**Background**

Robotics laboratories need a ready-made indoor robot that drives along corridors, looks at door handles and fetches small things from tables. Integrators buy it and fit each one out for one laboratory, with that customer's software and extra instruments. The product is a wheeled research robot with a sensor tower, laser scanner, pan-tilt camera and lifting gripper. We are a small sheet-metal and machine shop and will build 40 a year.

**Goals**

- Drive at 0.7 m/s or more, climb 1 in 12 ramps and cross 10 mm thresholds.
- Turn on the spot within a 750 mm circle.
- Carry 8 kg of the customer's equipment on a flat surface over 1 m up.
- Grip 1 kg objects up to 150 mm wide, their middle within 80 mm of the edge of open-legged tables 550 to 720 mm high.
- Run for 1.5 hours with everything on.
- Give the scanner a clear 180 degree view ahead, and hold the camera's lens 850 to 1,100 mm up.

**Constraints**

- At most 480 mm wide, 580 mm long, 1,500 mm high and 40 kg unloaded.
- A touch of 5 N at floor level, front or rear, must be felt. A foot pressing 100 N there must do no harm.
- The gripper, coming down on a hand, may press with 70 N at most.
- An emergency stop cuts motor power. Restarting takes a separate act.
- Power comes from the 12 V, 7 Ah sealed blocks that laboratories stock: 151 x 65 x 94 mm, 97.5 over the tabs. They are changed without tools, and one put in backwards must do no harm.
- Given units: scanner 155 wide, 156 deep, 185 high, 4.5 kg, 24 V, with M6 and M4 threads in its sides; camera with four M3 threads, 72 x 56 apart; 12 inch touch screen, VESA 100.
- Dry, indoor use.
- Mid-priced: cost matters, but less than easy repair and refitting. The volume pays for no moulds or press tools, and each robot is assembled by hand.

# The design

**What the corridor and the ramp ask**

I estimate 34 kg for the robot. With 8 kg on top and 1 kg in the gripper it is 43 kg. A 1 in 12 ramp then pulls back with 43 x 9.81 x 0.083 = 35 N, and rolling adds about 8 N. The load sits high, so tipping matters as much as traction.

**Three points on the floor**

Two driven wheels on one axle turn the robot on the spot. The question is what else touches the floor. Unsprung casters 190 mm ahead and behind would steady it both ways. But with the axle at a ramp's foot, the front caster stands 16 mm up and the driven wheels hang 8 mm clear. That needs a suspension. I choose a single caster behind, so all three points bear on uneven floors too.

The price is stability. I estimate the centre of mass 77 mm behind the axle and 394 mm up, or about 550 mm up with a full top. The loaded caster lifts when the wheels brake with 43 x 9.81 x 77 / 550 = 59 N. The controller therefore allows 2 N m a wheel in braking and reversing, which is 2 x 2 / 0.0975 = 41 N. If the nose dips anyway, a 5 mm aluminium skid 185 mm ahead of the axle and 25 mm off the floor meets the ground at about 8 degrees.

**Motors that don't fit end to end**

Each wheel motor with its encoder is 131 mm long behind its face, and the body is 262 mm wide inside. Two in line would fill it and leave nothing for bearings. So one lies ahead of the axle and one behind, each with a 20 to 40 tooth T5 belt. The motor gives 1.6 N m at 156 rpm, the wheel about 3 N m at 78 rpm. On a 195 mm tyre that is 0.80 m/s. The loaded ramp needs 43 x 0.0975 / 2 = 2.1 N m a wheel.

Each stainless axle runs in two 6001 bearings, 19 mm between their middles. If the two wheels carry everything, each takes 211 N, and the outer bearing takes 211 x 51 / 19 = 566 N. The 10 mm axle end sees 211 x 28.5 = 6.0 N m, or 61 MPa. The shoulder there is drawn sharp and turns under load, so its radius and fatigue life have to be worked out.

**A tower with the view between its legs**

A single mast behind the scanner would root in the thin deck over the batteries. Two columns bolt straight to the chassis' side walls, 266 mm apart. One houses the lift and the other the controls. A folded crossbeam joins them under the upper deck.

Each column has four M5 screws and two dowels. Take all 20 kg of tower and load at deck height, 60 mm behind the screws' middle, and speeding up at 1.9 m/s2. A column's joint then sees 20 x (9.81 x 0.06 + 1.9 x 0.9) / 2 = 23 N m. At 3 kN a screw, friction holds 4 x 3,000 x 0.15 x 0.046 = 83 N m.

At the scan plane the columns' feet stay 44 mm behind the mirror's axis. Three sonar rings, two low and one high, cover part of what the scan plane misses.

**A gripper that can't press hard downward**

The base and scanner drive under the table, and the fingers reach over it. Their tips stand 128 mm ahead of the columns, which meet the table's edge first. Two infrared sensors look up for that edge.

A belt lift would be quick, but would run down without power unless it had a brake. A Tr10x2 screw locks itself. Its cost is speed: 350 mm at 8 mm/s takes 44 s. The lift raises about 30 N, and bush friction from the sideways load brings that to about 50 N. The motor and screw give 105 N.

The carriage only rests on the nut. Two springs of 0.52 N/mm draw it down, with 16 N at rest and 30 N after the full 14 mm of float. With about 20 N of weight, a hand feels 36 to 50 N, and a switch stops the motor as soon as the nut leaves the carriage.

One worm motor drives both jaws through a pinion of 7.2 mm radius and two racks: 0.5 / 0.0072 / 2 = 35 N each, rated at 32 N. Holding 1 kg between foam faces at a friction of 0.5 takes 10 N. The worm keeps the grip without current.

**Feeling a touch at the floor**

Ten sprung ABS pads, five at each end, work microswitches. Two light springs and the switch ask about 1.3 N. After 2.7 mm a pad lands on its 3 mm carrier, which takes the wheels' full push of 2 x 6 / 0.0975 = 123 N. Four struts tie the rear carrier to the battery tray against a foot.

**Three blocks, and no metal over their tabs**

Computer, screen, camera and scanner draw about 70 W, and driving and boards bring it to about 90 W. Two blocks at seven tenths of 168 Wh last 1.3 hours; three last 2. They slide in side by side through a rear door with a hand-turned hook. Contacts touch the tabs only at the far end. An acetal liner covers the roof, and the door's upper lip points outward, so a reversed block touches nothing live or bare. The tray is 3 mm S355, since it carries both the batteries and the caster.

**What forty a year allows**

Nearly all the structure is 5052 sheet, laser-cut and folded: 1.5 mm covers, 2 mm chassis and column plates, 3 mm decks. It needs no tooling, only room for bends and clinch nuts. Lift blocks, carriage and jaw slides are milled from 6061, and bearing housings and hubs are turned from it. Pads and fingers are milled ABS. Motors, caster, belts, bearings, screw, transducers and computer are bought.

**Leads**

Most of the head's and the panel's leads rise inside the columns; the screen's video lead and the keyboard's and touch screen's cords hang outside, behind the tower. Each column unplugs from the chassis at one 44-pole connector. The gripper's leads hang in a loop inside the left column. A rubber-lined clamp on the carriage keeps the flexing away from plugs and solder.

**Building and repair**

Axles, motors, battery bay, bumpers, lift and gripper are built on the bench. Drives and electronics go into the chassis first, then bumpers, base decks, scanner, columns, crossbeam, gripper, covers and head. The batteries and their door come last. A column comes off once its covers, screws and leads are free; the gripper comes off before the left one.

**Check against the brief**

- Size: met, 426 x 517 x 1,354 mm, or 467 wide over the screen's lead, which bulges 41 mm past the right bumper. Mass: met by estimate, 34 kg.
- Turning circle: met, about 650 mm.
- Speed: met, 0.80 m/s.
- Ramp: climbing force met going forwards. Backwards, the loaded robot needs 43 N and is allowed 41 N, so it can't back up the ramp. The buyer must be asked whether climbing forwards is enough; if not, the caster needs more weight on it. Stability to be tested. Loaded and going down, braking leaves only about 0.3 m/s2. There is no parking brake, so it may creep with the motors off: holding it on the ramp is missed. Each wheel needs a power-off brake of at least 35 x 0.0975 / 2 = 1.7 N m, with a hand release for pushing the robot. It must close only after the braking resistor has slowed the robot, as both at once could lift the caster, and be tested not to tip it. Where the brakes and their releases fit among the two motors has to be worked out.
- Threshold: missed from rest. The 65 mm caster needs about 158 N loaded and 125 N empty, and the wheels push 123 N. A 100 mm caster would need 151 x 30 / 40 = 113 N; its room under the tray has to be worked out. With a run-up, to be tested. The controller is to take thresholds rolling, and to back off for a new run if the caster stalls. At 0.4 m/s the loaded robot carries 43 x 0.4 x 0.4 / 2 = 3.4 J, and lifting the caster's 43 x 9.81 x 77 / 215 = 151 N by 10 mm takes 1.5 J.
- 8 kg on top: met in strength, at 1,115 mm (the 3 mm deck sees 8 x 9.81 x 69 / (280 x 9 / 6) = 13 MPa, and yields at 160 or more), but room is short: about 100 mm of deck behind the screen, or the keyboard's place ahead of it. With the load at the deck's very front edge, the caster would lift at about 33 N of braking, less than the 41 N allowed. An acetal rail, its back 74 mm ahead of the axle, keeps loads off that edge. A full load 80 mm deep that stands against it has its middle 64 mm behind the edge, and the caster lifts at 33 + 8 x 9.81 x 64 / 550 = 42 N. That is barely above the 41 N allowed, so a rail further back has to be worked out, and braking with a load there must be tested. A full load that is less deep must stand behind the screen.
- Gripping: met. The jaws open 200 mm, the fingers' lower edge travels from 458 to 808 mm, and they reach 128 mm past the edge. Closed cupboards are out of reach, as the bumper stands 105 mm ahead of the fingertips.
- Downward press: met, 50 N at most empty and 60 N with 1 kg held. The bar closes to 5 mm over the scanner, so this limit protects a hand there. Upward, only the motor's current limits the force. The controller holds it to at most 70 + 20 = 90 N at the nut, against the 50 N of lifting. The screw's friction and the motor's momentum shift that force, so the upward press of the running lift and the lifting of 1 kg must both be measured.
- Touch: to be tested; about 1.3 N by calculation at a pad's middle, more at its ends. The pads can't absorb a crash at full speed. The controller is to slow the robot by sonar, so that it stops short of people, also down a ramp; this too is to be tested.
- Foot on the bumper: to be tested.
- Running time: about 2 hours by estimate, to be tested.
- Scanner's view: met, as the columns' feet stay 44 mm behind the mirror's axis. Lens: met, 982 mm.
- Emergency stop: met. It drops the motor relay, and a second button must pull it in again. At full speed its braking resistor may draw up to 12 / 1.5 / 2 = 4 A a motor, twice what the controller allows to keep the caster down. Whether it needs more ohms must be worked out. The stop button sits on the right column's inner face, so someone on either side must reach round a column. Reach from the sides is missed: each needs a stop button of its own. Their places have to be worked out, as the lift fills the left column, and the screen and keyboard the deck.
- Batteries: met, no tools, and a reversed block makes no contact.
- Given units: met on their own threads.
- Refitting: missed. The decks have no free fixing holes and the power board no spare outlet for the customer's instruments; both must be added.
- Dry, indoor use: met. The steel tray is painted, and the other sheet is aluminium.
- Cost: not costed. Parts and hours must be priced before release.

The main weakness is sideways. With the caster swung forward, a push of about 34 x 9.81 x 62 / 1,115 = 19 N at the upper deck tips the empty robot off its three points. Loaded, it would fall once it leans past its balance, at 62 / 550 or about 6 degrees.

Two acetal skids therefore hang from the rear bumper's carrier, 130 mm to each side and 260 mm behind the axle. At 15 mm off the floor they clear 10 mm thresholds, and a ramp's foot by 6 mm. Their rims stand 169 mm outside the line from wheel to caster, so one lands at 15 / 169 or about 5 degrees. Backward, over the caster, both land at 15 / 105 or about 8 degrees, before the balance at 88 / 550 or 9. A full load behind the screen has its middle about 200 mm behind the axle, and moves the centre of mass back by 8 x (200 - 77) / 43 = 23 mm. The balance then comes before the skids land: at 46 / 550 or just under 5 degrees sideways, and at 65 / 550 or about 7 backward. The skids still hold the robot, but it stays leaning on them and must be set upright by hand. A 1 in 12 ramp alone leans it 4.8 degrees. A wider stance or lower weight must therefore be found for a full load. On a side skid the empty robot's centre of mass is still 130 mm inside the line from wheel to skid, so a steady push of 34 x 9.81 x 130 / 1,115 = 39 N tips it. A robot that is already swinging needs less, so the push that still tips it must be measured.

The model that follows has no wheel brakes, no stop buttons for the two sides, and no fixing holes or spare outlet for the customer's instruments yet. All these must be in it, and all that is still open must be worked out, asked or tested, before we release it for building.

design.py (build123d, millimetres) builds the pieces and their assembly, and ends with product, the parts list, where each made piece names the folder of its shop programs. Its other words: bodies: what moves as one, the first standing still; joins: how the copies of a body hold; joints: a tree, each at 0 in the pose drawn; stops: copies that meet at the end of a range; couples: gears, screws, belts and cables; followers: pushed along until they touch; rolls: how it runs on the floor; springs: their two ends; cables: drawn only; order: each copy with the way it comes from, and how far; show: about six seconds of the product at work; along: threaded on before the wire is fixed; carries: the load of its use; yearly: how many are made in a year; spec: the ratings, loads, sizes and flows of such a product; drives: what moves each axis; tools: tool points with their payload; unit: two parts of one bought reducer or screw. Part 1 of 5:

FILE: design.py
"""Two-wheeled indoor research robot with a sensor tower, laser scanner, pan-tilt camera and lifting gripper."""

import math
from collections import defaultdict
from contextlib import contextmanager
from itertools import groupby

from build123d import *


# The origin lies on the floor under the middle of the axle, and the front is at -y.
SIDES = (1, -1)
X, Y, Z = Vector(1, 0, 0), Vector(0, 1, 0), Vector(0, 0, 1)
UP = (Align.CENTER, Align.CENTER, Align.MIN)
DOWN = (Align.CENTER, Align.CENTER, Align.MAX)


def sin(degrees):
    return math.sin(math.radians(degrees))


def cos(degrees):
    return math.cos(math.radians(degrees))


def seat(at, out, across=None):
    """The place of a fastener or a panel part: z points out of the face that it bears on."""
    return Location(Plane(origin=at, x_dir=across, z_dir=out))


def turned(x, y, z, angle=0):
    return Location((x, y, z), (0, 0, angle))


def each(homes, seats):
    return [home * s for home in homes for s in seats]


def below(seats, depth):
    return [s * Pos(0, 0, -depth) for s in seats]


# Sheet and fasteners
THIN = 1.5
SHEET = 2  # chassis and brackets
PLATE = 3  # decks, trays and bumper carriers
BEND_R = {THIN: 1.5, SHEET: 2, PLATE: 4}  # inside
EDGE_R = 2  # free corners of blanks
PITCH = {2: 0.4, 2.85: 0.635, 3: 0.5, 4: 0.7, 5: 0.8, 6: 1.0, 7: 0.75, 12: 1.0, 22: 1.5}
CLEAR = {2: 2.4, 3: 3.4, 4: 4.5, 5: 5.5, 6: 6.6}
CLOSE_M3 = 3.2  # ISO 273, fine series
TAP_DRILL = {2: 1.6, 3: 2.5, 4: 3.3, 5: 4.2}
CLINCH = {3: 4.2, 4: 5.4, 5: 6.4}  # holes of self-clinching nuts and standoffs
RIVET_HOLE = {3: 3.1, 4: 4.1}
PRESS_FIT, SLIP_FIT = 0.02, 0.01  # N7 bearing seats; h6 rods in H7 holes
DOWEL_PLAY = 0.02  # an ISO 2338 dowel is pressed into one piece and has this play in the other
LEAD_IN = 0.3  # chamfer of bores and shaft ends
SINK_D = {2: 4.6, 3: 6.8, 5: 11.3}  # countersinks for ISO 10642
STUD_L = 12  # flush M5 studs
BOARD_T, BOARD_POST, BOARD_INSET, BOARD_HOLE = 1.6, 8, 4, 3.2

# D-sub connectors to DIN 41652, mounted from behind; a seat's x runs along the shell
DSUB = {9: (25, 16.4, 20.5), 44: (47, 38.4, 42.5)}  # jack posts apart, width of the insert, width of the cut-out
DSUB_INSERT, DSUB_CUT, DSUB_FLANGE = 7.9, 11.4, (5.8, 12.5)  # heights; the flange is so much longer than its posts are apart
DSUB_FRONT, DSUB_BACK, DSUB_HOOD = 4.2, 12, 36  # reach before and behind the panel's face; length of a plug's hood
JACK_THREAD, JACK_POST, JACK_STUD, JACK_SLOT = 2.85, 4.75, 6.3, 3.1  # 4-40 UNC

# Base
BODY_HALF = 133
WALL_X = BODY_HALF - SHEET  # inner face of the side walls
FLOOR_Z = 58
DECK_Z = 237  # underside of the base decks
WAIST_Z = 182.5  # top of the walls under the sonar rings
TOP_WALL = (-35, 123)  # the side walls reach the decks between the rings
TOP_FLANGE = 35
BODY_REAR = 192
NOSE_Y, NOSE_HALF, NOSE_ANGLE, NOSE_TOP = -108, 82, 40, 185
NOSE_FACET = (BODY_HALF - NOSE_HALF) / cos(NOSE_ANGLE)
WALL_FRONT = NOSE_Y + NOSE_FACET * sin(NOSE_ANGLE) + THIN / cos(NOSE_ANGLE)
NOSE_FLANGE = (24, 68, 178)  # width, bottom, top
NOSE_NOTCH = (-36, 60, 28)  # middle, width, height
VENT_D, VENT_PITCH, VENT_AT = 3.2, 5.5, (26, 118)
NOSE_FACETS = [seat((s * NOSE_HALF, NOSE_Y, 0), (s * sin(NOSE_ANGLE), -cos(NOSE_ANGLE), 0), (cos(NOSE_ANGLE), s * sin(NOSE_ANGLE), 0)) for s in SIDES]
NOSE_SCREWS = [facet * Pos(s * 53, z, 0) for s, facet in zip(SIDES, NOSE_FACETS) for z in (80, 166)]
DECK_R, DECK_LOBE = 157, 97  # radius and depth of the decks' round ends
DECK_FRONT, DECK_SEAM, DECK_REAR = -187, 27, 288
DECK_NOTCH = (-17, 108)  # where the columns pass
DECK_AT = Pos(0, 0, DECK_Z)
FRONT_DECK_SCREWS = [seat((s * 110, y, DECK_Z + PLATE), Z) for s in SIDES for y in (-20, 14)]
REAR_DECK_SCREWS = [seat((s * 110, y, DECK_Z + PLATE), Z) for s in SIDES for y in (64, 110)]
DECK_GROMMET = seat((0, 105, DECK_Z + PLATE), Z)
GROMMET_HOLE, SMALL_GROMMET_HOLE, GROMMET_RIM = 20, 12, 2
COLUMN_SOCKETS = [seat((s * BODY_HALF, 36, 216), X * s, Y) for s in SIDES]  # each column's harness unplugs here
HARNESS_HOLES = [seat((x, y, FLOOR_Z + SHEET), Z) for x, y in ((-112, -56), (-88, 100))]  # bumper leads
MAIN_SWITCH = seat((BODY_HALF, 150, 155), X, Z)
CHARGE_SOCKET = seat((BODY_HALF, 150, 125), X, Z)

# Wheel drive; a drive's z runs outward along its axle from the robot's middle, its x is the robot's y on the right and -y on the left
WHEEL_D, TYRE_W, TRACK = 195, 47, 330
TREAD_DEPTH, TREAD_BLOCKS = 2.5, 44
RIM_D, RIM_WEB = 112, (166, 171)
DRIVES = [seat((0, 0, WHEEL_D / 2), X * s, Y * s) for s in SIDES]
AXLE_D, AXLE_END_D, COLLAR_D = 12, 10, 15  # 6001 bearings
AXLE_STEPS = (82, 105, 118, 129, 136.5, 173)  # inner end, pulley shoulder, collar, end of the journal (inside its bearing), outer end
AXLE_THREAD = 14  # M4
KEY, KEY_SUNK, KEY_HUB, KEYS_AT = (16, 3), 1.8, 1.4, (91.5, 158)  # DIN 6885 A 3 x 3 x 16, under the pulley and the hub
MOTOR_SHAFT_D, MOTOR_KEY, MOTOR_KEY_SUNK, MOTOR_KEY_HUB, MOTOR_KEY_AT = 8, (14, 2), 1.2, 1, 14  # DIN 6885 A 2 x 2 x 14
BEARING_D, BEARING_W = 28, 8
HOUSING_D, HOUSING_FLANGE, HOUSING_PCD, HOUSING_LIP = 36, 58, 47, 24
HOUSING_STEPS = (106, 124, WALL_X, 140)
CIRCLIP = (29.4, 1.3)  # groove for DIN 472 28 x 1.2
HUB_D, HUB_FLANGE, HUB_PCD, HUB_STEPS = 24, 58, 44, (141, 158, 166, 174)
HUB_NOSE_D, END_WASHER = 16, (16, 4.3, 3)  # the end screw clamps the hub's nose and the outer bearing's inner ring against the axle's collar
QUARTERS = (45, 135, 225, 315)
HOUSING_SCREWS = [Rot(0, 0, a) * Pos(HOUSING_PCD / 2, 0, BODY_HALF) for a in QUARTERS]
RIM_SCREWS = [Rot(0, 0, a) * Pos(HUB_PCD / 2, 0, RIM_WEB[1]) for a in QUARTERS]
BELT_PITCH, BELT_W, BELT_TEETH, BELT_Z = 5, 10, 56, 97.5  # T5 belt
BIG_TEETH, SMALL_TEETH, GEARHEAD = 40, 20, 19.2  # 38.4 : 1 in all
BELT_CENTRES = 62.98  # what a belt of 56 teeth gives
MOTOR_ANGLE = 113.5  # of the line of centres; one motor lies before the axle, one behind
MOTOR_FACE, MOTOR_PCD, MOTOR_BOSS, MOTOR_POST = 78, 39, 13, 50
MOTOR_AT = Rot(0, 0, MOTOR_ANGLE) * Pos(BELT_CENTRES, 0, 0)
MOTOR_SCREWS = [MOTOR_AT * Rot(0, 0, a) * Pos(MOTOR_PCD / 2, 0, MOTOR_FACE + PLATE) for a in QUARTERS]
MOTOR_POSTS = [(-49, 40.5), (-49, 76), (14, 54.5)]
MOTOR_PLATE = [(-57, 31), (0, 31), (22, 46), (22, 62), (-4, 84.5), (-57, 84.5)]
BELT_SLACK = 3  # the posts' screws sit in slots of the side wall, where the belt is tensioned
BELT_SHIFT = 22  # so far inward the belt is clear of the axle pulley, which has no flanges
ENCODER_AT, ENCODER_PLUG = Rot(0, 0, 140), seat((35, 0, -120), X, Z)  # its plug points down, clear of the shelf and of the posts' screws

# Battery bay and caster
TRAY_Z, BULKHEAD_Y, BULKHEAD_HALF, BULKHEAD_TOP = 81, 69, 116, 228
BULKHEAD_AIR, BULKHEAD_AIR_AT = (70, 24), (52, 105)
TRAY_FLANGE = (78, 184, 106)  # from, to, top
TRAY_RIVETS = [seat((s * BODY_HALF, y, 96), X * s) for s in SIDES for y in (106, 140, 174)]
BATTERY, BATTERY_PITCH, BATTERY_Y = (65, 151, 94), 71, 87  # NP7-12L, each size within 1
BATTERIES = [Pos(k * BATTERY_PITCH, BATTERY_Y, TRAY_Z) for k in (-1, 0, 1)]
TAB, TAB_X, TAB_Y, TAB_TOP = (6.3, 0.8), 22.5, (5, 18), 97.5  # the Faston tabs stand on its lid
CONTACT, CONTACT_ROOT, CONTACT_SOLE, CONTACT_RAMP = (8, 0.5), 9.5, (6, 16), (7.5, 6)  # a leaf presses on each tab from above
STRAP, STRAP_RING = (25, 0.8, 50, 36), 17  # width, thickness, length on the lid and down the end; finger hole
GUIDE_T, GUIDE_HALF, GUIDE_FRONT, GUIDE_END = 6, 117, 74, 200
GUIDE_SLOT, GUIDE_LEAD_IN = BATTERY[0] + 1.6, (1.4, 12)
GUIDE_SCREWS = [seat((s * 110, y, TRAY_Z + GUIDE_T), Z) for s in SIDES for y in (84, 185)]
STOP_BAR = (2 * BULKHEAD_HALF, BATTERY_Y - BULKHEAD_Y, 12)  # it lies on the bulkhead, and takes a bump at the height of the blocks' centres of mass
STOP_BAR_AT = Pos(0, BULKHEAD_Y, 130)
STOP_BAR_SCREWS = [STOP_BAR_AT * seat((s * 109, STOP_BAR[1], 0), Y) for s in SIDES]
LINER_T, LINER_HALF, LINER_LEDGE = 2, 112, 15  # it lines the bay's roof, and stands out from the rear ring further than a tab is long
RAIL, RAIL_Y, RAIL_HOLES = (100, 20, 4), 174, 68  # a rail between each block's tabs holds it down, 2 over its lid
CASTER_D, CASTER_W, CASTER_TRAIL, CASTER_Y, CASTER_ROOM = 65, 22, 25, 190, 68
CASTER_AT = Pos(0, CASTER_Y, TRAY_Z - PLATE)
CASTER_HOLES = [(x, y) for x in (-30, 30) for y in (-25, 25)]
CASTER_STUDS = [seat((x, CASTER_Y + y, TRAY_Z), -Z) for x, y in CASTER_HOLES]
STRUTS = [Pos(s * x, y, FLOOR_Z) for s in SIDES for x, y in ((64, 220), (100, 212))]  # they tie the rear bumper to the tray, against a foot on its pads
STRUT_L, CASTER_PASS = TRAY_Z - PLATE - FLOOR_Z, 60
STRUT_STUDS = [at * seat((0, 0, STRUT_L + PLATE), -Z) for at in STRUTS]
DOOR_Y, DOOR_HALF, DOOR_Z, TAIL_ANGLE = 241.5, 105, (75, 180), 62
DOOR_WING, DOOR_LIP, TAIL_FACET = 24, (99, 14), (25, 52)  # the lips stiffen the door: half their length, and their depth
DOOR_MID = sum(DOOR_Z) / 2
DOOR_AT = Pos(0, DOOR_Y, DOOR_MID)
TAILS = [seat((s * DOOR_HALF, DOOR_Y, DOOR_MID), (s * sin(TAIL_ANGLE), cos(TAIL_ANGLE), 0), (s * cos(TAIL_ANGLE), -sin(TAIL_ANGLE), 0)) for s in SIDES]
HINGE_T, HINGE_KNUCKLE, HINGE_HOLES = 1.2, 5.2, (10, 22)
HINGE_AT = TAILS[0] * Pos(DOOR_WING + 0.5, 0, 0)
DOOR_RIVETS, TAIL_RIVETS = ([HINGE_AT * Pos(u * HINGE_HOLES[0], v * HINGE_HOLES[1], HINGE_T) for v in SIDES] for u in (-1, 1))
LATCH_AT, LATCH_GAP = TAILS[1] * Pos(39, 0, 0), 0.6  # the gap is set for the wave washer
LATCH_REACH, LATCH_HEAD, LATCH_PLAY = 25, 7, 0.3  # the button hooks over a screw's head on the door
LATCH_STUD = LATCH_AT * Pos(-LATCH_REACH, 0, 0)
HOOK_X, HOOK_Y, HOOK_GRIP = (-LATCH_REACH - 10, 15), (-7, 11), 19
DOOR_PAD = (190, 30, 3)

# Electronics in the base
SHELF_Z, SHELF_Y, SHELF_LIP = 184, (-27, 56), 202
SHELF_AT = Pos(0, 0, SHELF_Z)
SHELF_RIVETS = [seat((s * BODY_HALF, y, 196), X * s) for s in SIDES for y in (-20, 48)]
MAIN_BOARD, POWER_BOARD, SONAR_BOARD, CONTACT_HOLE = (88, 80), (200, 80), (112, 64), 3
MOTOR_BOARD_AT, CONTROL_BOARD_AT = (Pos(s * 48, 14, SHELF_Z + BOARD_POST) for s in SIDES)
POWER_BOARD_AT = seat((0, BULKHEAD_Y - PLATE + BOARD_POST, 186), Y, -X)
POWER_POSTS = [(-28, 22), (56, 22), (-16, -16)]  # besides those at its corners
POWER_PLUGS = {"charge": (-89, 26), "switch": (-75, 26), "motors": (-53, 33), "brake": (-41, 34), "stop": (-18, 22), "arm": (-9, 22),
               "screen": (12, 26), "converter": (23, 26), "computer": (34, 26), "camera": (45, 26), "logic": (70, 26)}
MOTOR_PLUGS = {"right": (-6, -33), "left": (-6, 33), "supply": (24, 33), "control": (-38, -14), "lift": (-39, 8), "jaws": (-39, 22)}
CONTROL_PLUGS = {"front bumper": (-26, -35), "table": (-10, -35), "front sonar": (6, -35), "right": (24, -35),
                 "rear bumper": (-26, 35), "rear sonar": (-9, 35), "supply": (7.3, 35), "host": (18.6, 35), "left": (28.6, 35),
                 "gripper": (-39, -12), "upper sonar": (-39, 12), "control": (38, -14), "serial": (39, 7), "panel": (39, 20)}
SONAR_PLUGS = {"host": (0, 27), **{k: (12 * k - 42, -26) for k in range(8)}}
COMPUTER, COMPUTER_Y = (146, 100, 52), -50  # 66 stay free behind it for its plugs
COMPUTER_AT = Pos(0, COMPUTER_Y, FLOOR_Z + SHEET)
D_PORTS, ROUND_PORTS = ({name: COMPUTER_AT * seat(((k - (len(names) - 1) / 2) * pitch, COMPUTER[1] / 2, z), Y, X) for k, name in enumerate(names)} for names, pitch, z in (
    (("camera", "controller", "screen", "scanner"), 35, 12),
    (("left speaker", "left microphone", "supply", "keyboard", "mouse", "video", "right microphone", "right speaker"), 17, 33)))
PLUG_NOSE, PLUG_SHOULDER, PLUG_L = 9, 2, 39
COMPUTER_SCREWS = [seat((s * 55, COMPUTER_Y + y, FLOOR_Z), -Z) for s in SIDES for y in (-35, 35)]
CONVERTER_AT = Pos(-64, 155, DECK_Z + PLATE)
CONVERTER_SCREWS = [CONVERTER_AT * Pos(s * 16, 0, -PLATE) * Rot(180, 0, 0) for s in SIDES]
RESISTOR, RESISTOR_FOOT, RESISTOR_HOLES, RESISTOR_TAGS = (49.2, 14.2, 14.8), (9.5, 28, 2), (39.7, 21.4), 72.5  # housed resistor of the HS50 size; its feet lie crosswise
RESISTOR_AT = seat((WALL_X, 50, 136), -X, Z)  # the side wall behind the right wheel is its heat sink
RESISTOR_SCREWS = [RESISTOR_AT * Pos(s * RESISTOR_HOLES[0] / 2, s * RESISTOR_HOLES[1] / 2, RESISTOR_FOOT[2]) for s in SIDES]

# Sonar rings; a ring's origin lies at the middle of its eighteen-sided outline, on its lower edge
RING_R, RING_H, RING_END, RING_FACET = 155, 54, -22, 20
RING_CORNER = RING_R / cos(RING_FACET / 2)
RING_HALF = RING_CORNER * sin(3 * RING_FACET)
SIDE_SONAR_Y = -55
SONAR_HOLE, SONAR_D = 38.5, 43  # electrostatic transducer, series 600
HEAD_Z = 1112  # underside of the upper deck
RINGS = [turned(0, -14, DECK_Z - RING_H), turned(0, 102, DECK_Z - RING_H, 180), turned(0, 75, HEAD_Z - RING_H)]  # front, rear, upper
SONARS = [seat((-RING_HALF, SIDE_SONAR_Y, RING_H / 2), -X, -Y),
          *[seat((RING_R * sin(a), -RING_R * cos(a), RING_H / 2), (sin(a), -cos(a), 0), (cos(a), sin(a), 0)) for a in range(-50, 51, RING_FACET)],
          seat((RING_HALF, SIDE_SONAR_Y, RING_H / 2), X, Y)]
RING_TABS, RING_TAB, RING_POST = [SONARS[k] for k in (0, 2, 5, 7)], (18, 27), 50
RING_SCREWS = [tab * Pos(0, RING_H / 2 + PLATE, -20) * Rot(-90, 0, 0) for tab in RING_TABS]
RING_FLOOR_AT = Pos(0, 0, RING_H - THIN - RING_POST)
SONAR_BOARD_AT = RING_FLOOR_AT * Pos(0, -84, BOARD_POST)
LINER_AT, LINER_POST = RINGS[1] * Pos(0, 0, -LINER_T), 4
RAILS = [turned(b.position.X, RAIL_Y, LINER_AT.position.Z - RAIL[2], 90) for b in BATTERIES]
RAIL_SINKS = [seat((s * RAIL_HOLES / 2, 0, 0), -Z) for s in SIDES]
RAIL_SCREWS = each(RAILS, RAIL_SINKS)
LINER_POSTS = below(RAIL_SCREWS, RAIL[2] + LINER_T + LINER_POST)
MICROPHONE_D, MICROPHONES = 10, [RING_FLOOR_AT * Pos(s * 96, -95, 0) for s in SIDES]

# Bumpers; a bumper's origin lies at the middle of its front, on the carrier's top
SWITCH_T, SWITCH_HOLES, SWITCH_REACH = 6.4, 9.5, 11.25  # subminiature lever switch; its free lever stands so far above its holes
SWITCH_PRESS = 2.7  # it trips after 2.1 and bottoms after 2.9
LEVER_AT, LEVER_SLOPE, LEVER_SWING = Pos(-8.6, 7.6, SWITCH_T / 2), 12.5, 10.5
LEVER, LEVER_L, LONG_LEVER_L = (0.3, 3.6), 16, 32  # the bumpers' long lever trips after 4.1 and bottoms after 5.8
TAPPET_TIP = 2.3  # the flat point of an M3 set screw, by which a switch is set
PAD, PAD_RUBBER, PAD_TRAVEL, PAD_PITCH, PAD_MITRE = (100, 25, 10), 2, 2.7, 103, 16
PAD_ANGLES, PAD_DROP = (19, 51), 10.5
PAD_PIN, PAD_PIN_Y, PAD_PIN_D, PAD_PIN_PLAY, PAD_THREAD = 28, -6, 4, 0.4, 4
PAD_POCKET, INSERT_D = (7, 4.3), 4
PAD_ROCKER = (6, 5.5)  # half the flat and the slope of a pad's back: pushed at an end, it rocks until its middle has come in too
PAD_TAIL, PAD_TAIL_R = (10, 6.8, 30), 3.5  # the tail runs under a post, so that a low push can't tip the pad
PAD_POST, PAD_POST_SET = 16, 38
PAD_TABS, PAD_TAB_H, PAD_RELIEF = [(-39, -19), (10, 39)], 22, PLATE  # the carrier's tabs behind a right-hand pad
PAD_HANDS = (-1, -1, 1, 1, 1)
PAD_SPRING = {"wire": 0.3, "outer": 6, "coils": 3, "free": 9.5}
PAD_TAPPET_L, PAD_TAPPET_SET, PAD_KEY_HOLE = 16, 3.5, 2  # each pad's tappet is set through its rubber so that the switch trips after 1.7, and would bottom after 3.2
PAD_LEVER_HELD, PAD_LEVER_AT = 4, 18  # the tappet holds the lever so many degrees in, so far beside the switch
PAD_BACK = PAD_RUBBER + PAD[2]
FLANGE_SET = PAD_BACK + PAD_TRAVEL  # from a pad's face to its carrier's edge and tabs
BUMPERS = [turned(0, -197, FLOOR_Z), turned(0, 320, FLOOR_Z, 180)]


def lever_height(at, held):
    """How far above a switch's holes a tappet's point lies, which stands at x = at and holds the lever so many degrees in."""
    (x, y, _), slope = LEVER_AT.position, LEVER_SLOPE - held
    return y + ((at + TAPPET_TIP / 2 - x) * sin(slope) + LEVER[0] / 2) / cos(slope)


def pad_places():
    """The middle of each pad's face, from left to right: x along the pad, z outward."""
    places, corner = [(Vector(0, 0), 0)], Vector(PAD_PITCH / 2, 0)
    for angle in PAD_ANGLES:
        half = Vector(cos(angle), sin(angle)) * PAD_PITCH / 2
        middle, corner = corner + half, corner + half * 2
        places = [(Vector(-middle.X, middle.Y), -angle), *places, (middle, angle)]
    return [seat(at - Z * PAD_DROP, (sin(a), -cos(a), 0), (cos(a), sin(a), 0)) for at, a in places]


PADS = pad_places()
PAD_PINS = [Pos(s * PAD_PIN, PAD_PIN_Y, -FLANGE_SET) for s in SIDES]
PAD_POSTS = [pad * seat((0, PAD_DROP, -PAD_POST_SET), -Y) for pad in PADS]
SWITCH_NUTS = [Pos(s * SWITCH_HOLES / 2, 0, SWITCH_T) for s in SIDES]
PAD_TAPPET = Pos(0, PAD_DROP - PLATE - SWITCH_T / 2, 0)
PAD_SWITCH_SET = PAD_TAPPET_SET + PAD_TAPPET_L + lever_height(PAD_LEVER_AT, PAD_LEVER_HELD)
PAD_SWITCHES = [pad * Pos(-hand * PAD_LEVER_AT, PAD_DROP - PLATE, -PAD_SWITCH_SET) * Rot(90, 0, 0) for pad, hand in zip(PADS, PAD_HANDS)]
CARRIER_SCREWS = [[seat((s * 92, y, FLOOR_Z - PLATE), -Z) for s in SIDES for y in ys] for ys in ((-76, -48), (146, 172))]
SKID, SKID_POST = (162, 57, 5), 25  # a bare plate under the front pads; it clears a step of 15 and the foot of an 11 per cent ramp, and catches the robot if its nose dips
SKID_AT = Pos(0, -185, FLOOR_Z - PLATE - SKID_POST - SKID[2])  # the middle of its lower front edge
SKID_SCREWS = [seat((s * 44, y, 0), -Z) for s in SIDES for y in (19, 47)]
SKID_STUDS = below(each([SKID_AT], SKID_SCREWS), SKID[2] + SKID_POST + PLATE)
SIDE_SKID, SIDE_SKID_POST = (20, 5), 35  # diameter and thickness; two under the rear carrier catch the robot if it leans sideways or back, and clear a step of 10
SIDE_SKID_STUDS = [seat((s * 130, 260, FLOOR_Z), -Z) for s in SIDES]
SIDE_SKIDS = below(SIDE_SKID_STUDS, -PLATE - SIDE_SKID_POST)
WHEEL_ARCH = (136, -93)  # the front carrier ends here, clear of the tyres
TABLE_SENSOR, SENSOR_TILT = (54, 24, 42), 12  # it leans outward, to look past the decks
TABLE_SENSORS = [turned(s * 118, -128, FLOOR_Z, s * 35) for s in SIDES]
SENSOR_BACK = Pos(0, TABLE_SENSOR[1] / 2 + SHEET, 0) * Rot(SENSOR_TILT, 0, 0)  # the outer corner of its bracket
SENSOR_AT = SENSOR_BACK * Pos(0, -SHEET - TABLE_SENSOR[1] / 2, 11)
SENSOR_FOOT_SCREWS = [Pos(s * 8, -3, SHEET) for s in SIDES]
SENSOR_LEAD = Pos(0, 23, 0)
SENSOR_SCREWS = [SENSOR_BACK * seat((s * 14, 0, 32), Y) for s in SIDES]

# Laser scanner; its origin lies on the mirror's axis, under its housing
LASER_AT = Pos(0, -21, 252)
LASER_W, LASER_H, LASER_FRONT, LASER_BACK, LASER_BOW = 155, 185, -63, 93, 12
LASER_WINDOW = (11, 110)  # bottom and top of the window
LASER_LAMPS, LASER_LAMP_FRAME = (50, 26, 12), 4  # width, height and depth of the lamps' window
LASER_PLUG, LASER_PLUG_X, LASER_SEAM = (69, 24, 45), 37.5, 0.8
LASER_LID_SCREWS = [Pos(s * x, LASER_BACK - 14, LASER_H) for s in SIDES for x in (34, 48)]
LASER_BRACKETS = [turned(s * LASER_W / 2, 57, DECK_Z + PLATE, 90 - 90 * s) for s in SIDES]
LASER_BRACKET = (50, 176, 38)  # width, height, foot
LASER_SCREWS = [seat((PLATE, 0, z), X) for z in (67, 144)]
LASER_SMALL_SCREWS = [seat((PLATE, 0, z), X) for z in (86, 125)]
LASER_FOOT_SCREWS = [Pos(-22, s * 14, PLATE) for s in SIDES]

# Columns; a column's origin lies on its inner front edge, at the seam over the foot
COLUMN_Y, SEAM_Z = 36, 347
COLUMNS = [Pos(s * BODY_HALF, COLUMN_Y, SEAM_Z) for s in SIDES]
COLUMN_W, COLUMN_BULGE, COLUMN_D = 58, 70, 120
COLUMN_SECTION = [(0, 0), (COLUMN_W, 0), (COLUMN_BULGE, COLUMN_D / 3), (COLUMN_BULGE, 2 * COLUMN_D / 3), (COLUMN_W, COLUMN_D), (0, COLUMN_D)]
KNEE, COLUMN_TOP, TOP_LEAN = 619, 764, 34  # above the knee the front leans back
FOOT_DROP, FOOT_LEAN, SKIRT_DROP, SEAM_GAP = 151, 70, 285, 0.8
FOOT_SLOPE, TOP_SLOPE = FOOT_LEAN / FOOT_DROP, TOP_LEAN / (COLUMN_TOP - KNEE)
COLUMN_FLANGE, COVER_SCREW_X = 20, 11
COVER_SCREW_Z, FOOT_SCREW_Z = (25, 310, 598), (-23, -87)
GRILLE_D, GRILLE_PITCH, GRILLE_COUNT, GRILLE_AT = 3.2, (7.7, 7.3), (6, 11), (27.5, 101)
SPEAKER_SET, SPEAKER_AT, SPEAKER_CUT, SPEAKER_HOLES = 7.5, (33, 101), 37, 33
COLUMN_SCREWS = [[seat((s * (BODY_HALF + SHEET), y, z), X * s) for y, z in ((-14, 210), (76, 210), (-4, 225), (86, 225))] for s in SIDES]
COLUMN_DOWELS, COLUMN_DOWEL = [[seat((s * BODY_HALF, y, z), X * s) for y, z in ((0, 210), (72, 225))] for s in SIDES], (4, 8)
COLUMN_SLOT = (6, COLUMN_DOWEL[0] + 0.2)  # the front dowel locates a column; the rear one clocks it, in a slot that points at the front one
COLUMN_WINDOW = (58, 19)  # for the harness's plug
FISHPLATE, FISHPLATE_Z = (28, 54), (14, 44)  # it ties cover to foot over the seam, which closes the column's section: width, half height, screws
PANEL_Y = 141  # buttons and sockets lie behind the path of the gripper
PANEL = {name: seat((BODY_HALF, y, z), -X, Y) for name, (y, z) in {
    "stop": (100, 980), "serial": (PANEL_Y, 830), "reset": (PANEL_Y, 803), "motors": (PANEL_Y, 786), "aux": (PANEL_Y, 773),
    "keyboard": (PANEL_Y, 652), "mouse": (PANEL_Y, 633), "video": (PANEL_Y, 589), "laser": (100, 353)}.items()}
SERIAL_AT = PANEL["serial"] * Rot(0, 0, 90)
ADAPTER_L, USB_SHELL, USB_L = 39, (12, 4.5, 10), 38  # the touch screen's USB A plug sits in an adapter


def cover_screws(s):
    return [seat((s * COVER_SCREW_X, y, z), out) for y, out in ((0, -Y), (COLUMN_D, Y)) for z in COVER_SCREW_Z]


def foot_screws(s):
    return [seat((s * COVER_SCREW_X, y + z * FOOT_SLOPE, z), Vector(0, 1, -FOOT_SLOPE) * way) for y, way in ((0, -1), (COLUMN_D, 1)) for z in FOOT_SCREW_Z]


def fishplate_screws(s):
    """Those of the column's cover, then those of its foot."""
    return [seat((s * COLUMN_BULGE, COLUMN_D / 2 + min(way * z, 0) * FOOT_SLOPE, way * z), X * s) for way in SIDES for z in FISHPLATE_Z]


def column_face(s, along, behind=0):
    """A place on the leaning top of a column's front, or behind it."""
    return seat((0, 0, KNEE), (0, -1, TOP_SLOPE), X) * Pos(s * along[0], along[1], -behind)


def speaker_screws(s):
    return [column_face(s, SPEAKER_AT, SPEAKER_SET) * Pos(s * k * SPEAKER_HOLES / 2, k * SPEAKER_HOLES / 2, 1.5) for k in SIDES]


# Head
BEAM_AT, BEAM_D, BEAM_H, BEAM_LIP, BEAM_TAB = Pos(0, 55, 1012), 120, 100, 20, 46.5
BEAM_SCREWS = [[seat((s * (BODY_HALF + SHEET), y, z), X * s) for y, z in ((68, 1030), (84, 1095), (143, 1030), (143, 1095))] for s in SIDES]
BEAM_PASS = [seat((s * (BODY_HALF + SHEET), 115, 1062), X * s) for s in SIDES]
BEAM_WIRE_HOLES = [seat((x, 55, z), -Y) for x, z in ((0, 1088), (66, 1030), (-66, 1030))]
UPPER_DECK_AT, UPPER_DECK = Pos(0, 0, HEAD_Z), (-98, 66, 160, 250)  # front, notch, rear
UPPER_DECK_SCREWS = [seat((s * 115, y, HEAD_Z + PLATE), Z) for s in SIDES for y in (46, 184)]
UPPER_GROMMET = seat((100, 74, HEAD_Z + PLATE), Z)
DECK_RAIL, DECK_RAIL_AT = (120, 10, 15), Pos(0, -79, HEAD_Z + PLATE)  # it keeps loads back from the front edge, where they would let the caster lift
DECK_RAIL_SCREWS = [DECK_RAIL_AT * Pos(s * 50, 0, DECK_RAIL[2]) for s in SIDES]
CAMERA_AT = RINGS[2] * RING_FLOOR_AT * Pos(0, -75, 0)
CAMERA_SCREWS = [RING_FLOOR_AT * Pos(x, -75 + y, THIN) for x in (-36, 36) for y in (-28, 28)]
CAMERA_PAN, CAMERA_BASE, CAMERA_DROP = -18, (100, 104, 18), 78.5
CAMERA_PLUG = ((38, 51), (-53, -41), (-30, -7))  # the white plug at the corner of its base
YOKE_AT = CAMERA_AT * Rot(0, 0, CAMERA_PAN)
CAMERA_HEAD_AT = YOKE_AT * Pos(0, 0, -CAMERA_DROP)
CAMERA_ROWS = [(-46, 35, 21, 0), (-40, 43, 24, 0), (-26, 47, 25.5, 0), (0, 47, 25, 0), (34, 45, 19, -6)]  # y, half width, half height, middle
LENS_AT, LENS_D, LAMP_AT, LAMP_D = (-11, 0), 34, (19, -4), 15
SCREEN_LEAN = 18
SCREEN_AT = seat((0, 56, 1270), (0, -cos(SCREEN_LEAN), -sin(SCREEN_LEAN)), X)  # the middle of the VESA 100 pattern
SCREEN_W, SCREEN_TOP, SCREEN_BOTTOM, SCREEN_BOX, SCREEN_DEPTH = 304, 72, -160, (262, 62, -148), 35
SCREEN_PLATE = (200, 59, -135)  # width, top, bottom
SCREEN_VENTS = (11, (15, 18), (13, 3))  # diameter, pitch, count
VESA_SCREWS = [Pos(x, y, SHEET) for x in (-50, 50) for y in (-50, 50)]
POST_AT, POST_W, POST_H, POST_D = Pos(0, 46, HEAD_Z + PLATE), 52, 134, 36
POST_SCREWS = [seat((s * 38, y, HEAD_Z), -Z) for s in SIDES for y in (66, 96)]
KEYBOARD, KEYBOARD_AT = (312, 112, 36), Pos(22, -14, HEAD_Z + PLATE)

# Gripper lift, in the left column
LIFT_TRAVEL, LIFT_X, LIFT_Y, LIFT_LEAD = 350, -156, 96, 2
ROD_D, ROD_Y, SCREW_Y, SCREW_D = 10, 38, 18, 10  # guide rods and Tr10x2 lead screw, from the lift's middle
SCREW_PASS, LIGHTENING = 15, (-17, 20)
LIFT_BLOCK, LIFT_ENDS = (42, 98, 16), (404, 917)  # size and inner faces of the end blocks
LOWER_BLOCK_AT, UPPER_BLOCK_AT = Pos(LIFT_X, LIFT_Y, LIFT_ENDS[0] - LIFT_BLOCK[2]), Pos(LIFT_X, LIFT_Y, LIFT_ENDS[1])
BLOCK_SCREWS = [seat((LIFT_BLOCK[0] / 2 + SHEET, y, LIFT_BLOCK[2] / 2), X) for y in (-22, 43)]
ROD_SCREWS = [seat((0, s * LIFT_BLOCK[1] / 2, LIFT_BLOCK[2] / 2), Y * s) for s in SIDES]
BLOCK_THREAD, CARRIAGE_TAPPED, GUIDE_THREAD = 10, 8, 6
LIFT_BEARING = (6, 19, 6)  # 626
LIFT_SEAT_D = 18.99  # M7, which leaves so small a bearing its play
CARRIAGE, CARRIAGE_AT = (-16.5, 19.5, 60), Pos(LIFT_X, LIFT_Y, 454)  # from x, to x, height
BUSH_D, BUSH_L, NUT_BORE, NUT_HOLES = 14, 10, 14.5, 10
# The carriage rests on the nut's flange. The nut lifts it, but draws it down only through two springs: on a finger or a table it stays behind with 36 to 51 N, and a switch stops the motor.
NUT_AT, NUT_FLANGE, NUT_L = CARRIAGE_AT * Pos(0, SCREW_Y, 0), (27, 4), 16  # the origin of the nut and its plate lies in the carriage's underside
NUT_STACK = NUT_FLANGE[1] + SHEET
NUT_SCREWS = [seat((0, s * NUT_HOLES, -NUT_STACK), -Z) for s in SIDES]
NUT_GUIDES, NUT_GUIDE_L = [seat((s * NUT_HOLES, 0, 0), -Z) for s in SIDES], 40
NUT_STOP, NUT_STOP_L = seat((0, -19, 0), -Z), 20
NUT_FLOAT, GUIDE_PASS = NUT_STOP_L - NUT_STACK, 4.3
NUT_SPRING = {"wire": 0.7, "outer": 6.8, "coils": 20, "free": 49}
NUT_PLATE = [(16, -25), (16, 13.5), (-9, 13.5), (-14.5, 19), (-25, 19), (-25, 9), (-16, 0), (-16, -25)]
TOUCH_SWITCH, TOUCH_THREAD = seat((CARRIAGE[0], ROD_Y, 8), -X, Y), 5  # the nut's plate holds it pressed, so that a broken lead stops the lift too
TOUCH_LEVER_HELD, TOUCH_LEVER_AT, TOUCH_TAPPET_L = 9, 6, 8
TOUCH_POINT = Pos(0, -SCREW_Y, 0) * TOUCH_SWITCH * seat((-TOUCH_LEVER_AT, lever_height(TOUCH_LEVER_AT, TOUCH_LEVER_HELD), SWITCH_T / 2), Y)
LIFT_POSTS, LIFT_POST = [(14, -9), (-14, 38)], 30
LIFT_MOTOR_AT = UPPER_BLOCK_AT * Pos(0, SCREW_Y, LIFT_BLOCK[2] + LIFT_POST + PLATE) * Rot(0, 180, 0)
LIFT_MOTOR_HOLES = [Pos(0, -7, 0) * Rot(0, 0, a) * Pos(15.5, 0, 0) for a in range(30, 360, 60)]
LIFT_MOTOR_SCREWS = [hole * Pos(0, 0, PLATE) for hole in LIFT_MOTOR_HOLES[::2]]
LIFT_SWITCHES = [seat((-BODY_HALF - SHEET, 76, z), -X, Y * way) for z, way in (
    (CARRIAGE_AT.position.Z - SWITCH_REACH, -1), (CARRIAGE_AT.position.Z + CARRIAGE[2] + LIFT_TRAVEL - SWITCH_PRESS + SWITCH_REACH, 1))]
SLOT_W = 14
SLOT_Z = (CARRIAGE_AT.position.Z - SWITCH_PRESS - 25, CARRIAGE_AT.position.Z + CARRIAGE[2] + LIFT_TRAVEL + 25)  # its ends stay 25 from all that moves (ISO 13854)
COLLAR = (20, ROD_D, 10)  # DIN 705 A; two on the front rod are the lift's stops
COLLARS = [CARRIAGE_AT * Pos(0, -ROD_Y, z) for z in (-SWITCH_PRESS - COLLAR[2], CARRIAGE[2] + LIFT_TRAVEL)]
COLLAR_SCREW = seat((-COLLAR[0] / 2, 0, COLLAR[2] / 2), -X)

# Harness clips inside the columns; a clip's y runs along its leads
CLIP_BASE, CLIP_REACH, HARNESS_D, LOOP_D = (20, 14, 1.5), 12, 14.5, 6.5
LANES = [(BODY_HALF + SHEET + CLIP_REACH, 126), (LIFT_X - LIFT_BLOCK[0] / 2 - CLIP_REACH, 111)]  # the right and the left harness
LOOP_Y, LOOP_DROP, LOOP_RISE = 64, 22, 22  # where the gripper's leads hang down; they turn so far under the carriage, and again so far over its socket
CLIP_Z = [(450, 720, 920), (LIFT_ENDS[0] - LIFT_BLOCK[2] / 2, LIFT_ENDS[1] + LIFT_BLOCK[2] / 2)]
HARNESS_CLIPS = [[seat((x - s * CLIP_REACH, y, z), X * s, Y) for z in heights] for s, (x, y), heights in zip(SIDES, LANES, CLIP_Z)]
LOOP_CLIP = seat((LANES[1][0] + CLIP_REACH, LOOP_Y, CLIP_Z[1][1]), -X, Y)

# A rubber-lined P-clip on the carriage squeezes all six leads of the loop, which are 6 across together, so that none flexes at its socket or solder tag
CLAMP_D, CLAMP_BAND, CLAMP_BEND, CLAMP_GAP = 5, (12, 0.8), 1.5, 0.2  # bore; width and thickness of the band; inside radius of its upper leg; gap that the screw closes
CLAMP_HOLE, CLAMP_HOLE_AT, CLAMP_END, CLAMP_THREAD = 5.3, 11.5, 17.5, 10  # M5; hole and end of the legs from the leads' middle
LINING, LINING_LIP, LINING_RUN, LINING_ARC = (14.4, 1.5), (2, 0.8), 3.6, 272  # width and thickness, also of its lips; its length on the leg, and its degrees round the loop
CLAMP_R, CLAMP_LEGS = CLAMP_D / 2 + LINING[1] + CLAMP_BAND[1], 2 * CLAMP_BAND[1] + CLAMP_GAP
CLAMP_SEAT = seat((CARRIAGE[0], 0, 7), -X, Y)  # its screw lies under those of the tongue
CLAMP_AT = CARRIAGE_AT * CLAMP_SEAT * Pos(-CLAMP_HOLE_AT, 0, 0)

# Gripper; its origin lies between the jaws' levels, in the middle of the bar
GRIPPER_AT = Pos(0, LIFT_Y, 476)
BAR_HALF, BAR_Y, BAR_Z, END_T = 115, 33, (-31, 32), 8
WINDOW = (184, 40)
TONGUE = (12, 42, 9)  # thickness, height, height of its middle
TONGUE_Z = GRIPPER_AT.position.Z + TONGUE[2]
TONGUE_HOLES, WIRE_D = (-4, 21), 8
TONGUE_SEAT, TONGUE_LEAD_IN = (TONGUE[0] + 0.1, 1.5), 0.4  # width and depth of the grooves that its milled flanks sit in, at both ends
TONGUE_L, TONGUE_AT = -BAR_HALF - LIFT_X - CARRIAGE[1] + 2 * TONGUE_SEAT[1], GRIPPER_AT * Pos(TONGUE_SEAT[1] - BAR_HALF, 0, 0)
TONGUE_SCREWS = [seat((LIFT_X + CARRIAGE[0], 0, z), -X) for z in TONGUE_HOLES]
TONGUE_BAR_SCREWS = [seat((END_T - BAR_HALF, 0, z), X) for z in TONGUE_HOLES]
COUPLER, COUPLER_FLANGE = (WIRE_D - 0.1, 18), (10, 1.5)  # the gripper's plug is bonded into the tongue up to its flange
COUPLER_NOSE, COUPLER_KEY, COUPLER_BEAD = (5.5, 5), (1.2, 0.6), 0.3
COUPLER_SOCKET, COUPLER_PASS = (9, 42), 11  # its socket hangs on the leads, and is pushed on by hand through the carriage when the gripper is screwed tight
COUPLER_AT = TONGUE_AT * seat((-TONGUE_L, 0, TONGUE[2]), X)
JAW_TRAVEL, JAW_ROD_D, JAW_RODS = 100, 6, [(-22, 9), (20, 22.5)]  # the upper jaw's rods; the lower jaw is the same, turned over
JAWS = [Location(), Rot(0, 180, 0)]
SLIDE_X, SLIDE_Y, SLIDE_Z = (-74, -14), (-29.5, -13.5, 29), (0.5, 16.4, 28.5)
SLIDE_BUSH = (8, 6)  # diameter and length
NECK_X, NECK_Y, NECK_TOP = -30, (-43, -34), 17
FINGER_X, FINGER_H, FINGER_TIP, FOAM_T = (4, 30), 36, -188, 4
FINGER_SCREWS = [seat((x, NECK_Y[1], 9), Y) for x in (10.5, 23.5)]
END_THREAD, RACK_THREAD, FINGER_THREAD = 6, 5, 13
BEAMS = (-165, -105)  # break beams along the finger
BEAM_SENSOR, BEAM_LENS, BEAM_POCKET = (4.5, 5.7, 1.5), (1.3, 0.8), (6, -1.5, 5.5)  # side-looking LED; its lens's distance from its end, and radius; width, foot and depth of its pocket
BEAM_RECEIVER, RECEIVER_LENS = (5, 7, 2.8), (2.5, 2)  # Minicast case; its lens stays 0.7 under the finger's hard face
BEAM_FLOOR = FINGER_X[0] + BEAM_POCKET[2]
BEAM_LEGS, BEAM_LEG_SPAN = (2, 3), 2.54  # of an emitter and of a receiver
GROOVE, FINGER_GROOVE = (4, 3), [(BEAMS[0], 10), (-66, 10), (-44, 18.5)]  # width and depth
GRIP_SENSOR, GRIP_SENSOR_AT = (122, 10, 0.4), (-122, -11)  # a force-sensing strip under the foam
GRIP_BRANCH = [FINGER_GROOVE[1], (FINGER_GROOVE[1][0], GRIP_SENSOR_AT[1])]
MODULE, PINION_TEETH, BACKLASH = 0.8, 18, 0.12
PINION_R = MODULE * PINION_TEETH / 2
RACK_X, RACK_W, RACK_H = (-105, BAR_HALF - END_T - JAW_TRAVEL), 6, 10
RACK_SCREWS = [seat((x, SLIDE_Y[1] + RACK_W, 13), Y) for x in (-62, -26)]
PINION = (6, 12, 12, 6)  # face, hub diameter, length, bore
PINION_AT = seat((0, SLIDE_Y[1] + 0.5, 0), Y, Z)
JAW_POST, JAW_POSTS = 30, [(21, 10.5), (21, -10.5), (-72, 0)]
JAW_MOTOR_HOLES = [Pos(x, y, 0) for x in (-25, 8) for y in (-9, 9)]
JAW_BOSS, JAW_DOWEL, JAW_DOWEL_X = 10, (3, 35), JAW_POSTS[0][0]  # the boss pilots the gearbox in its plate, and the dowel the plate on the back
JAW_MOTOR_AT = seat((0, BAR_Y - THIN - JAW_POST, 0), -Y, X)
END_AT = [Pos(x, 0, 0) for x in (BAR_HALF - END_T, -BAR_HALF)]
BAR_TOP_SCREWS = [seat((s * (BAR_HALF - END_T / 2), y, BAR_Z[1]), Z) for s in SIDES for y in (-18, 10)]
BAR_BACK_SCREWS = [seat((s * (BAR_HALF - END_T / 2), BAR_Y, z), Y) for s in SIDES for z in (-9, 9)]
BAR_DOWELS, END_DOWEL, END_DOWEL_SUNK = [seat((s * (BAR_HALF - END_T / 2), BAR_Y, 0), Y) for s in SIDES], (3, 8), 6  # they tie the back to the ends
JAW_SWITCH = seat((SLIDE_X[1] + JAW_TRAVEL - SWITCH_PRESS + SWITCH_REACH, BAR_Y - THIN, 12), -Y, Z)

# Features that several pieces share

def folded(thickness, into, *panels):
    """A bent sheet. The panels are the flat faces of one side, drawn to their sharp corners; where two share an edge the sheet is bent.
    The metal lies behind the first panel in the direction into."""
    corners = [[Vector(p) for p in panel] for panel in panels]
    sides = [list(zip(c, c[1:] + c[:1])) for c in corners]
    normals = [sum((a.cross(b) for a, b in s), Vector()).normalized() for s in sides]
    metal, set_back, bends = {0: Vector(into).normalized()}, [[0.0] * len(c) for c in corners], []
    for child in range(1, len(panels)):
        for parent, i, j in ((p, i, j) for p in range(child) for i in range(len(sides[p])) for j in range(len(sides[child]))):
            (a, b), (c, d) = sides[parent][i], sides[child][j]
            along = (b - a).normalized()
            low, high = sorted(((c - a).dot(along), (d - a).dot(along)))
            low, high = max(low, 0), min(high, (b - a).length)
            if max((c - a).cross(along).length, (d - a).cross(along).length) < 1e-4 and high - low > 1:
                break
        else:
            raise ValueError(f"panel {child} shares no edge with an earlier one")
        back, on = normals[parent].cross(along), normals[child].cross((d - c).normalized())
        angle, way = (-back).get_angle(on), 1 if on.dot(metal[parent]) > 0 else -1
        radius = BEND_R[thickness] + (thickness if way > 0 else 0)
        metal[child] = back * way * sin(angle) + metal[parent] * cos(angle)
        set_back[parent][i] = set_back[child][j] = radius * math.tan(math.radians(angle / 2))
        bends.append((parent, i, child, j, a + back * set_back[parent][i], along, back, low, high, angle, way * radius))
    solids = []
    for k, edges in enumerate(sides):
        ways = [(b - a).normalized() for a, b in edges]
        corners[k] = [a + (ways[i] * set_back[k][i - 1] - ways[i - 1] * set_back[k][i]) / ways[i - 1].cross(ways[i]).dot(normals[k]) for i, (a, _) in enumerate(edges)]
        face = Face(Wire.make_polygon(corners[k]))
        free = [p for i, p in enumerate(corners[k]) if not set_back[k][i - 1] + set_back[k][i] and ways[i - 1].get_angle(ways[i]) > 30]
        free = [v for v in face.vertices() if any((Vector(v) - p).length < 1e-6 for p in free)]
        solids.append(Solid.extrude(face.fillet_2d(EDGE_R, free) if free else face, metal[k] * thickness))
    for parent, i, child, j, start, along, back, low, high, angle, radius in bends:
        for k, n in ((parent, i), (child, j)):
            ends = [(corners[k][m % len(corners[k])] - start).dot(along) for m in (n, n + 1)]
            low, high = max(low, min(ends)), min(high, max(ends))
        p, q, deep = start + along * low, start + along * high, metal[parent] * thickness
        axis = Axis(start + metal[parent] * radius, metal[parent].cross(back) * radius)
        solids.append(Solid.revolve(Face(Wire.make_polygon([p, q, q + deep, p + deep])), angle, axis))
    return solids[0].fuse(*solids[1:], tol=1e-5).clean() if bends else solids[0]


def flange(a, b, reach):
    """A square-ended panel on the edge from a to b."""
    return [Vector(a), Vector(b), Vector(b) + reach, Vector(a) + reach]


def mirrored(points):
    """A whole outline from its right half."""
    return [*points, *[(-p[0], *p[1:]) for p in map(tuple, reversed(points)) if abs(p[0]) > 1e-6]]


def within(home, seats):
    """Places of the robot as seen from a piece that stands at home."""
    return [home.inverse() * s for s in seats]


def bore(seats, diameter, depth=8):
    with Locations(*[s * Pos(0, 0, 0.5) for s in seats]):
        Cylinder(diameter / 2, depth + 0.5, align=DOWN, mode=Mode.SUBTRACT)


def lead_in(seats, diameter):
    with Locations(*seats):
        Cone(diameter / 2 - LEAD_IN, diameter / 2 + LEAD_IN, 2 * LEAD_IN, align=DOWN, mode=Mode.SUBTRACT)


def window(seats, width, height, radius, depth=8):
    for s in seats:
        with BuildSketch(Plane(s * Pos(0, 0, 0.5)), mode=Mode.PRIVATE) as opening:
            RectangleRounded(width, height, radius)
        extrude(opening.sketch, -depth - 0.5, mode=Mode.SUBTRACT)


def drill_depth(size, thread):
    return thread + 3 * PITCH[size]


def drilled(seats, diameter, depth):
    """Blind holes that end in the drill's point."""
    bore(seats, diameter, depth)
    with Locations(*[s * Pos(0, 0, -depth) for s in seats]):
        Cone(0, diameter / 2, diameter / 2 / math.tan(math.radians(59)), align=DOWN, mode=Mode.SUBTRACT)


def tapped(seats, size, thread):
    """Blind tapped holes, with the tap drill's run-out."""
    bore(seats, size, thread)
    drilled(seats, TAP_DRILL[size], drill_depth(size, thread))


def keyway(place, key):
    """A closed keyway above this seat on its floor."""
    with BuildSketch(Plane(place), mode=Mode.PRIVATE) as slot:
        SlotOverall(*key)
    extrude(slot.sketch, key[1], mode=Mode.SUBTRACT)


def jack_posts(seats, poles):
    return each(seats, [Pos(s * DSUB[poles][0] / 2, 0, 0) for s in SIDES])


def d_cutout(seats, poles):
    apart, _, width = DSUB[poles]
    window(seats, width, DSUB_CUT, 1.5)
    window(seats, apart + JACK_SLOT, JACK_SLOT, 1.5)


def d_shell(seats, poles, z0, z1, wall=0, mode=Mode.ADD):
    """The D-shaped section of an insert, or of a shell round it."""
    for s in seats:
        with BuildSketch(Plane(s * Pos(0, 0, z0)), mode=Mode.PRIVATE) as section:
            Trapezoid(DSUB[poles][1] + 2 * wall + 1, DSUB_INSERT + 2 * wall, 80)
            fillet(section.vertices(), 2.4 + wall)
        extrude(section.sketch, z1 - z0, mode=mode)


def sunk(seats, depth=PLATE, size=3):
    with Locations(*seats):
        CounterSinkHole(CLEAR[size] / 2, SINK_D[size] / 2, depth=depth, counter_sink_angle=90)


def behind(seats, depth):
    """The far side of a stack: where its nuts sit."""
    return [s * Rot(180, 0, 0) for s in below(seats, depth)]


def switch_screws(switches, sheet=SHEET):
    """A switch's screws lie flush in the far side of its sheet."""
    return behind(each(switches, SWITCH_NUTS), SWITCH_T + sheet)


def switch_body(place, hand):
    """A left-hand switch is the same one, turned over on its screws."""
    return place if hand > 0 else place * Pos(0, 0, SWITCH_T) * Rot(0, 180, 0)


def block(x, y, z, mode=Mode.ADD):
    """A box between pairs of coordinates."""
    with Locations((sum(x) / 2, sum(y) / 2, sum(z) / 2)):
        Box(abs(x[1] - x[0]), abs(y[1] - y[0]), abs(z[1] - z[0]), mode=mode)


def barrel(diameter, z0, z1, at=(0, 0), mode=Mode.ADD):
    with Locations((*at, min(z0, z1))):
        Cylinder(diameter / 2, abs(z1 - z0), align=UP, mode=mode)


def spun(profile):
    """Revolves (radius, z) points about z; (radius, z, "arc") is the middle of an arc between its neighbours."""
    at = [(p[0], 0, p[1]) for p in profile]
    edges = [Edge.make_three_point_arc(*at[k - 1:k + 2]) if "arc" in p else Edge.make_line(at[k - 1], at[k]) for k, p in enumerate(profile) if "arc" not in profile[k - 1]]
    revolve(Face(Wire(edges)), Axis.Z)


def hexagon(flats, z0, z1, mode=Mode.ADD):
    extrude(Plane.XY.offset(z0) * Face(Wire.make_polygon([(flats / 2 / cos(30) * cos(a), flats / 2 / cos(30) * sin(a)) for a in range(0, 360, 60)])), z1 - z0, dir=Z, mode=mode)


def board_holes(size):
    corners = [(u * (size[0] / 2 - BOARD_INSET), v * (size[1] / 2 - BOARD_INSET)) for u in SIDES for v in SIDES]
    return [Pos(x, y, BOARD_T) for x, y in corners + (POWER_POSTS if size == POWER_BOARD else [])]


# The base

def make_chassis():
    front, rear = TOP_WALL
    reach, low, high = NOSE_FLANGE
    nose = [(BODY_HALF, BODY_REAR, FLOOR_Z), (BODY_HALF, WALL_FRONT + 1, FLOOR_Z), (NOSE_HALF - 1, NOSE_Y + 2, FLOOR_Z)]
    panels = [mirrored(nose)]
    for s in SIDES:
        x = s * BODY_HALF
        panels.append([(x, y, z) for y, z in [(WALL_FRONT, FLOOR_Z), (BODY_REAR, FLOOR_Z), (BODY_REAR, WAIST_Z), (rear, WAIST_Z), (rear, DECK_Z),
                                              (front, DECK_Z), (front, WAIST_Z), (WALL_FRONT, WAIST_Z)]])
        panels.append(flange((x, front, DECK_Z), (x, rear, DECK_Z), X * -s * TOP_FLANGE))
        panels.append(flange((x, WALL_FRONT, low), (x, WALL_FRONT, high), Vector(-s * cos(NOSE_ANGLE), -sin(NOSE_ANGLE)) * reach))
    with BuildPart() as chassis:
        add(folded(SHEET, Z, *panels))
        bore([Pos(0, CASTER_Y, FLOOR_Z + SHEET)], 2 * CASTER_ROOM, SHEET)
        bore(each(DRIVES, [Pos(0, 0, BODY_HALF)]), HOUSING_D + 0.3)
        bore(each(DRIVES, HOUSING_SCREWS) + COMPUTER_SCREWS, CLEAR[4])
        with BuildSketch(*map(Plane, each(DRIVES, [Pos(*at, BODY_HALF) for at in MOTOR_POSTS]))):
            SlotCenterToCenter(BELT_SLACK, CLEAR[4], rotation=MOTOR_ANGLE)
        extrude(amount=-SHEET, mode=Mode.SUBTRACT)
        bore(NOSE_SCREWS + RESISTOR_SCREWS, CLINCH[3])
        bore(FRONT_DECK_SCREWS + REAR_DECK_SCREWS + CARRIER_SCREWS[0] + CARRIER_SCREWS[1], CLINCH[4])
        bore(COLUMN_SCREWS[0] + COLUMN_SCREWS[1], CLINCH[5])
        bore(TRAY_RIVETS, RIVET_HOLE[4])
        bore(SHELF_RIVETS, RIVET_HOLE[3])
        bore(COLUMN_DOWELS[0] + COLUMN_DOWELS[1], COLUMN_DOWEL[0] - PRESS_FIT)
        d_cutout(COLUMN_SOCKETS, 44)
        bore(HARNESS_HOLES, GROMMET_HOLE)
        bore([MAIN_SWITCH, CHARGE_SOCKET], 12.3)
    return chassis.part


def make_nose_cover():
    low, high = FLOOR_Z + 0.3, NOSE_TOP
    panels = [flange((-NOSE_HALF, NOSE_Y, low), (NOSE_HALF, NOSE_Y, low), Z * (high - low))]
    panels += [flange((s * NOSE_HALF, NOSE_Y, low), (s * NOSE_HALF, NOSE_Y, high), Vector(s * cos(NOSE_ANGLE), sin(NOSE_ANGLE)) * (NOSE_FACET - 1)) for s in SIDES]
    vents = [(u, v) for u in range(-3, 4) for v in range(-3, 4) if u * u + v * v <= 13]
    with BuildPart() as cover:
        add(folded(THIN, Y, *panels))
        bore([facet * Pos(s * VENT_AT[0] + u * VENT_PITCH, VENT_AT[1] + v * VENT_PITCH, 0) for s, facet in zip(SIDES, NOSE_FACETS) for u, v in vents], VENT_D, THIN)
        bore(NOSE_SCREWS, CLEAR[3])
        window([seat((NOSE_NOTCH[0], NOSE_Y, FLOOR_Z), -Y, X)], NOSE_NOTCH[1], 2 * NOSE_NOTCH[2], EDGE_R)
    return cover.part


def tail_point(s, along, inside, z):
    return Vector(*tuple((TAILS[s < 0] * Pos(along, 0, -inside)).position)[:2], z)
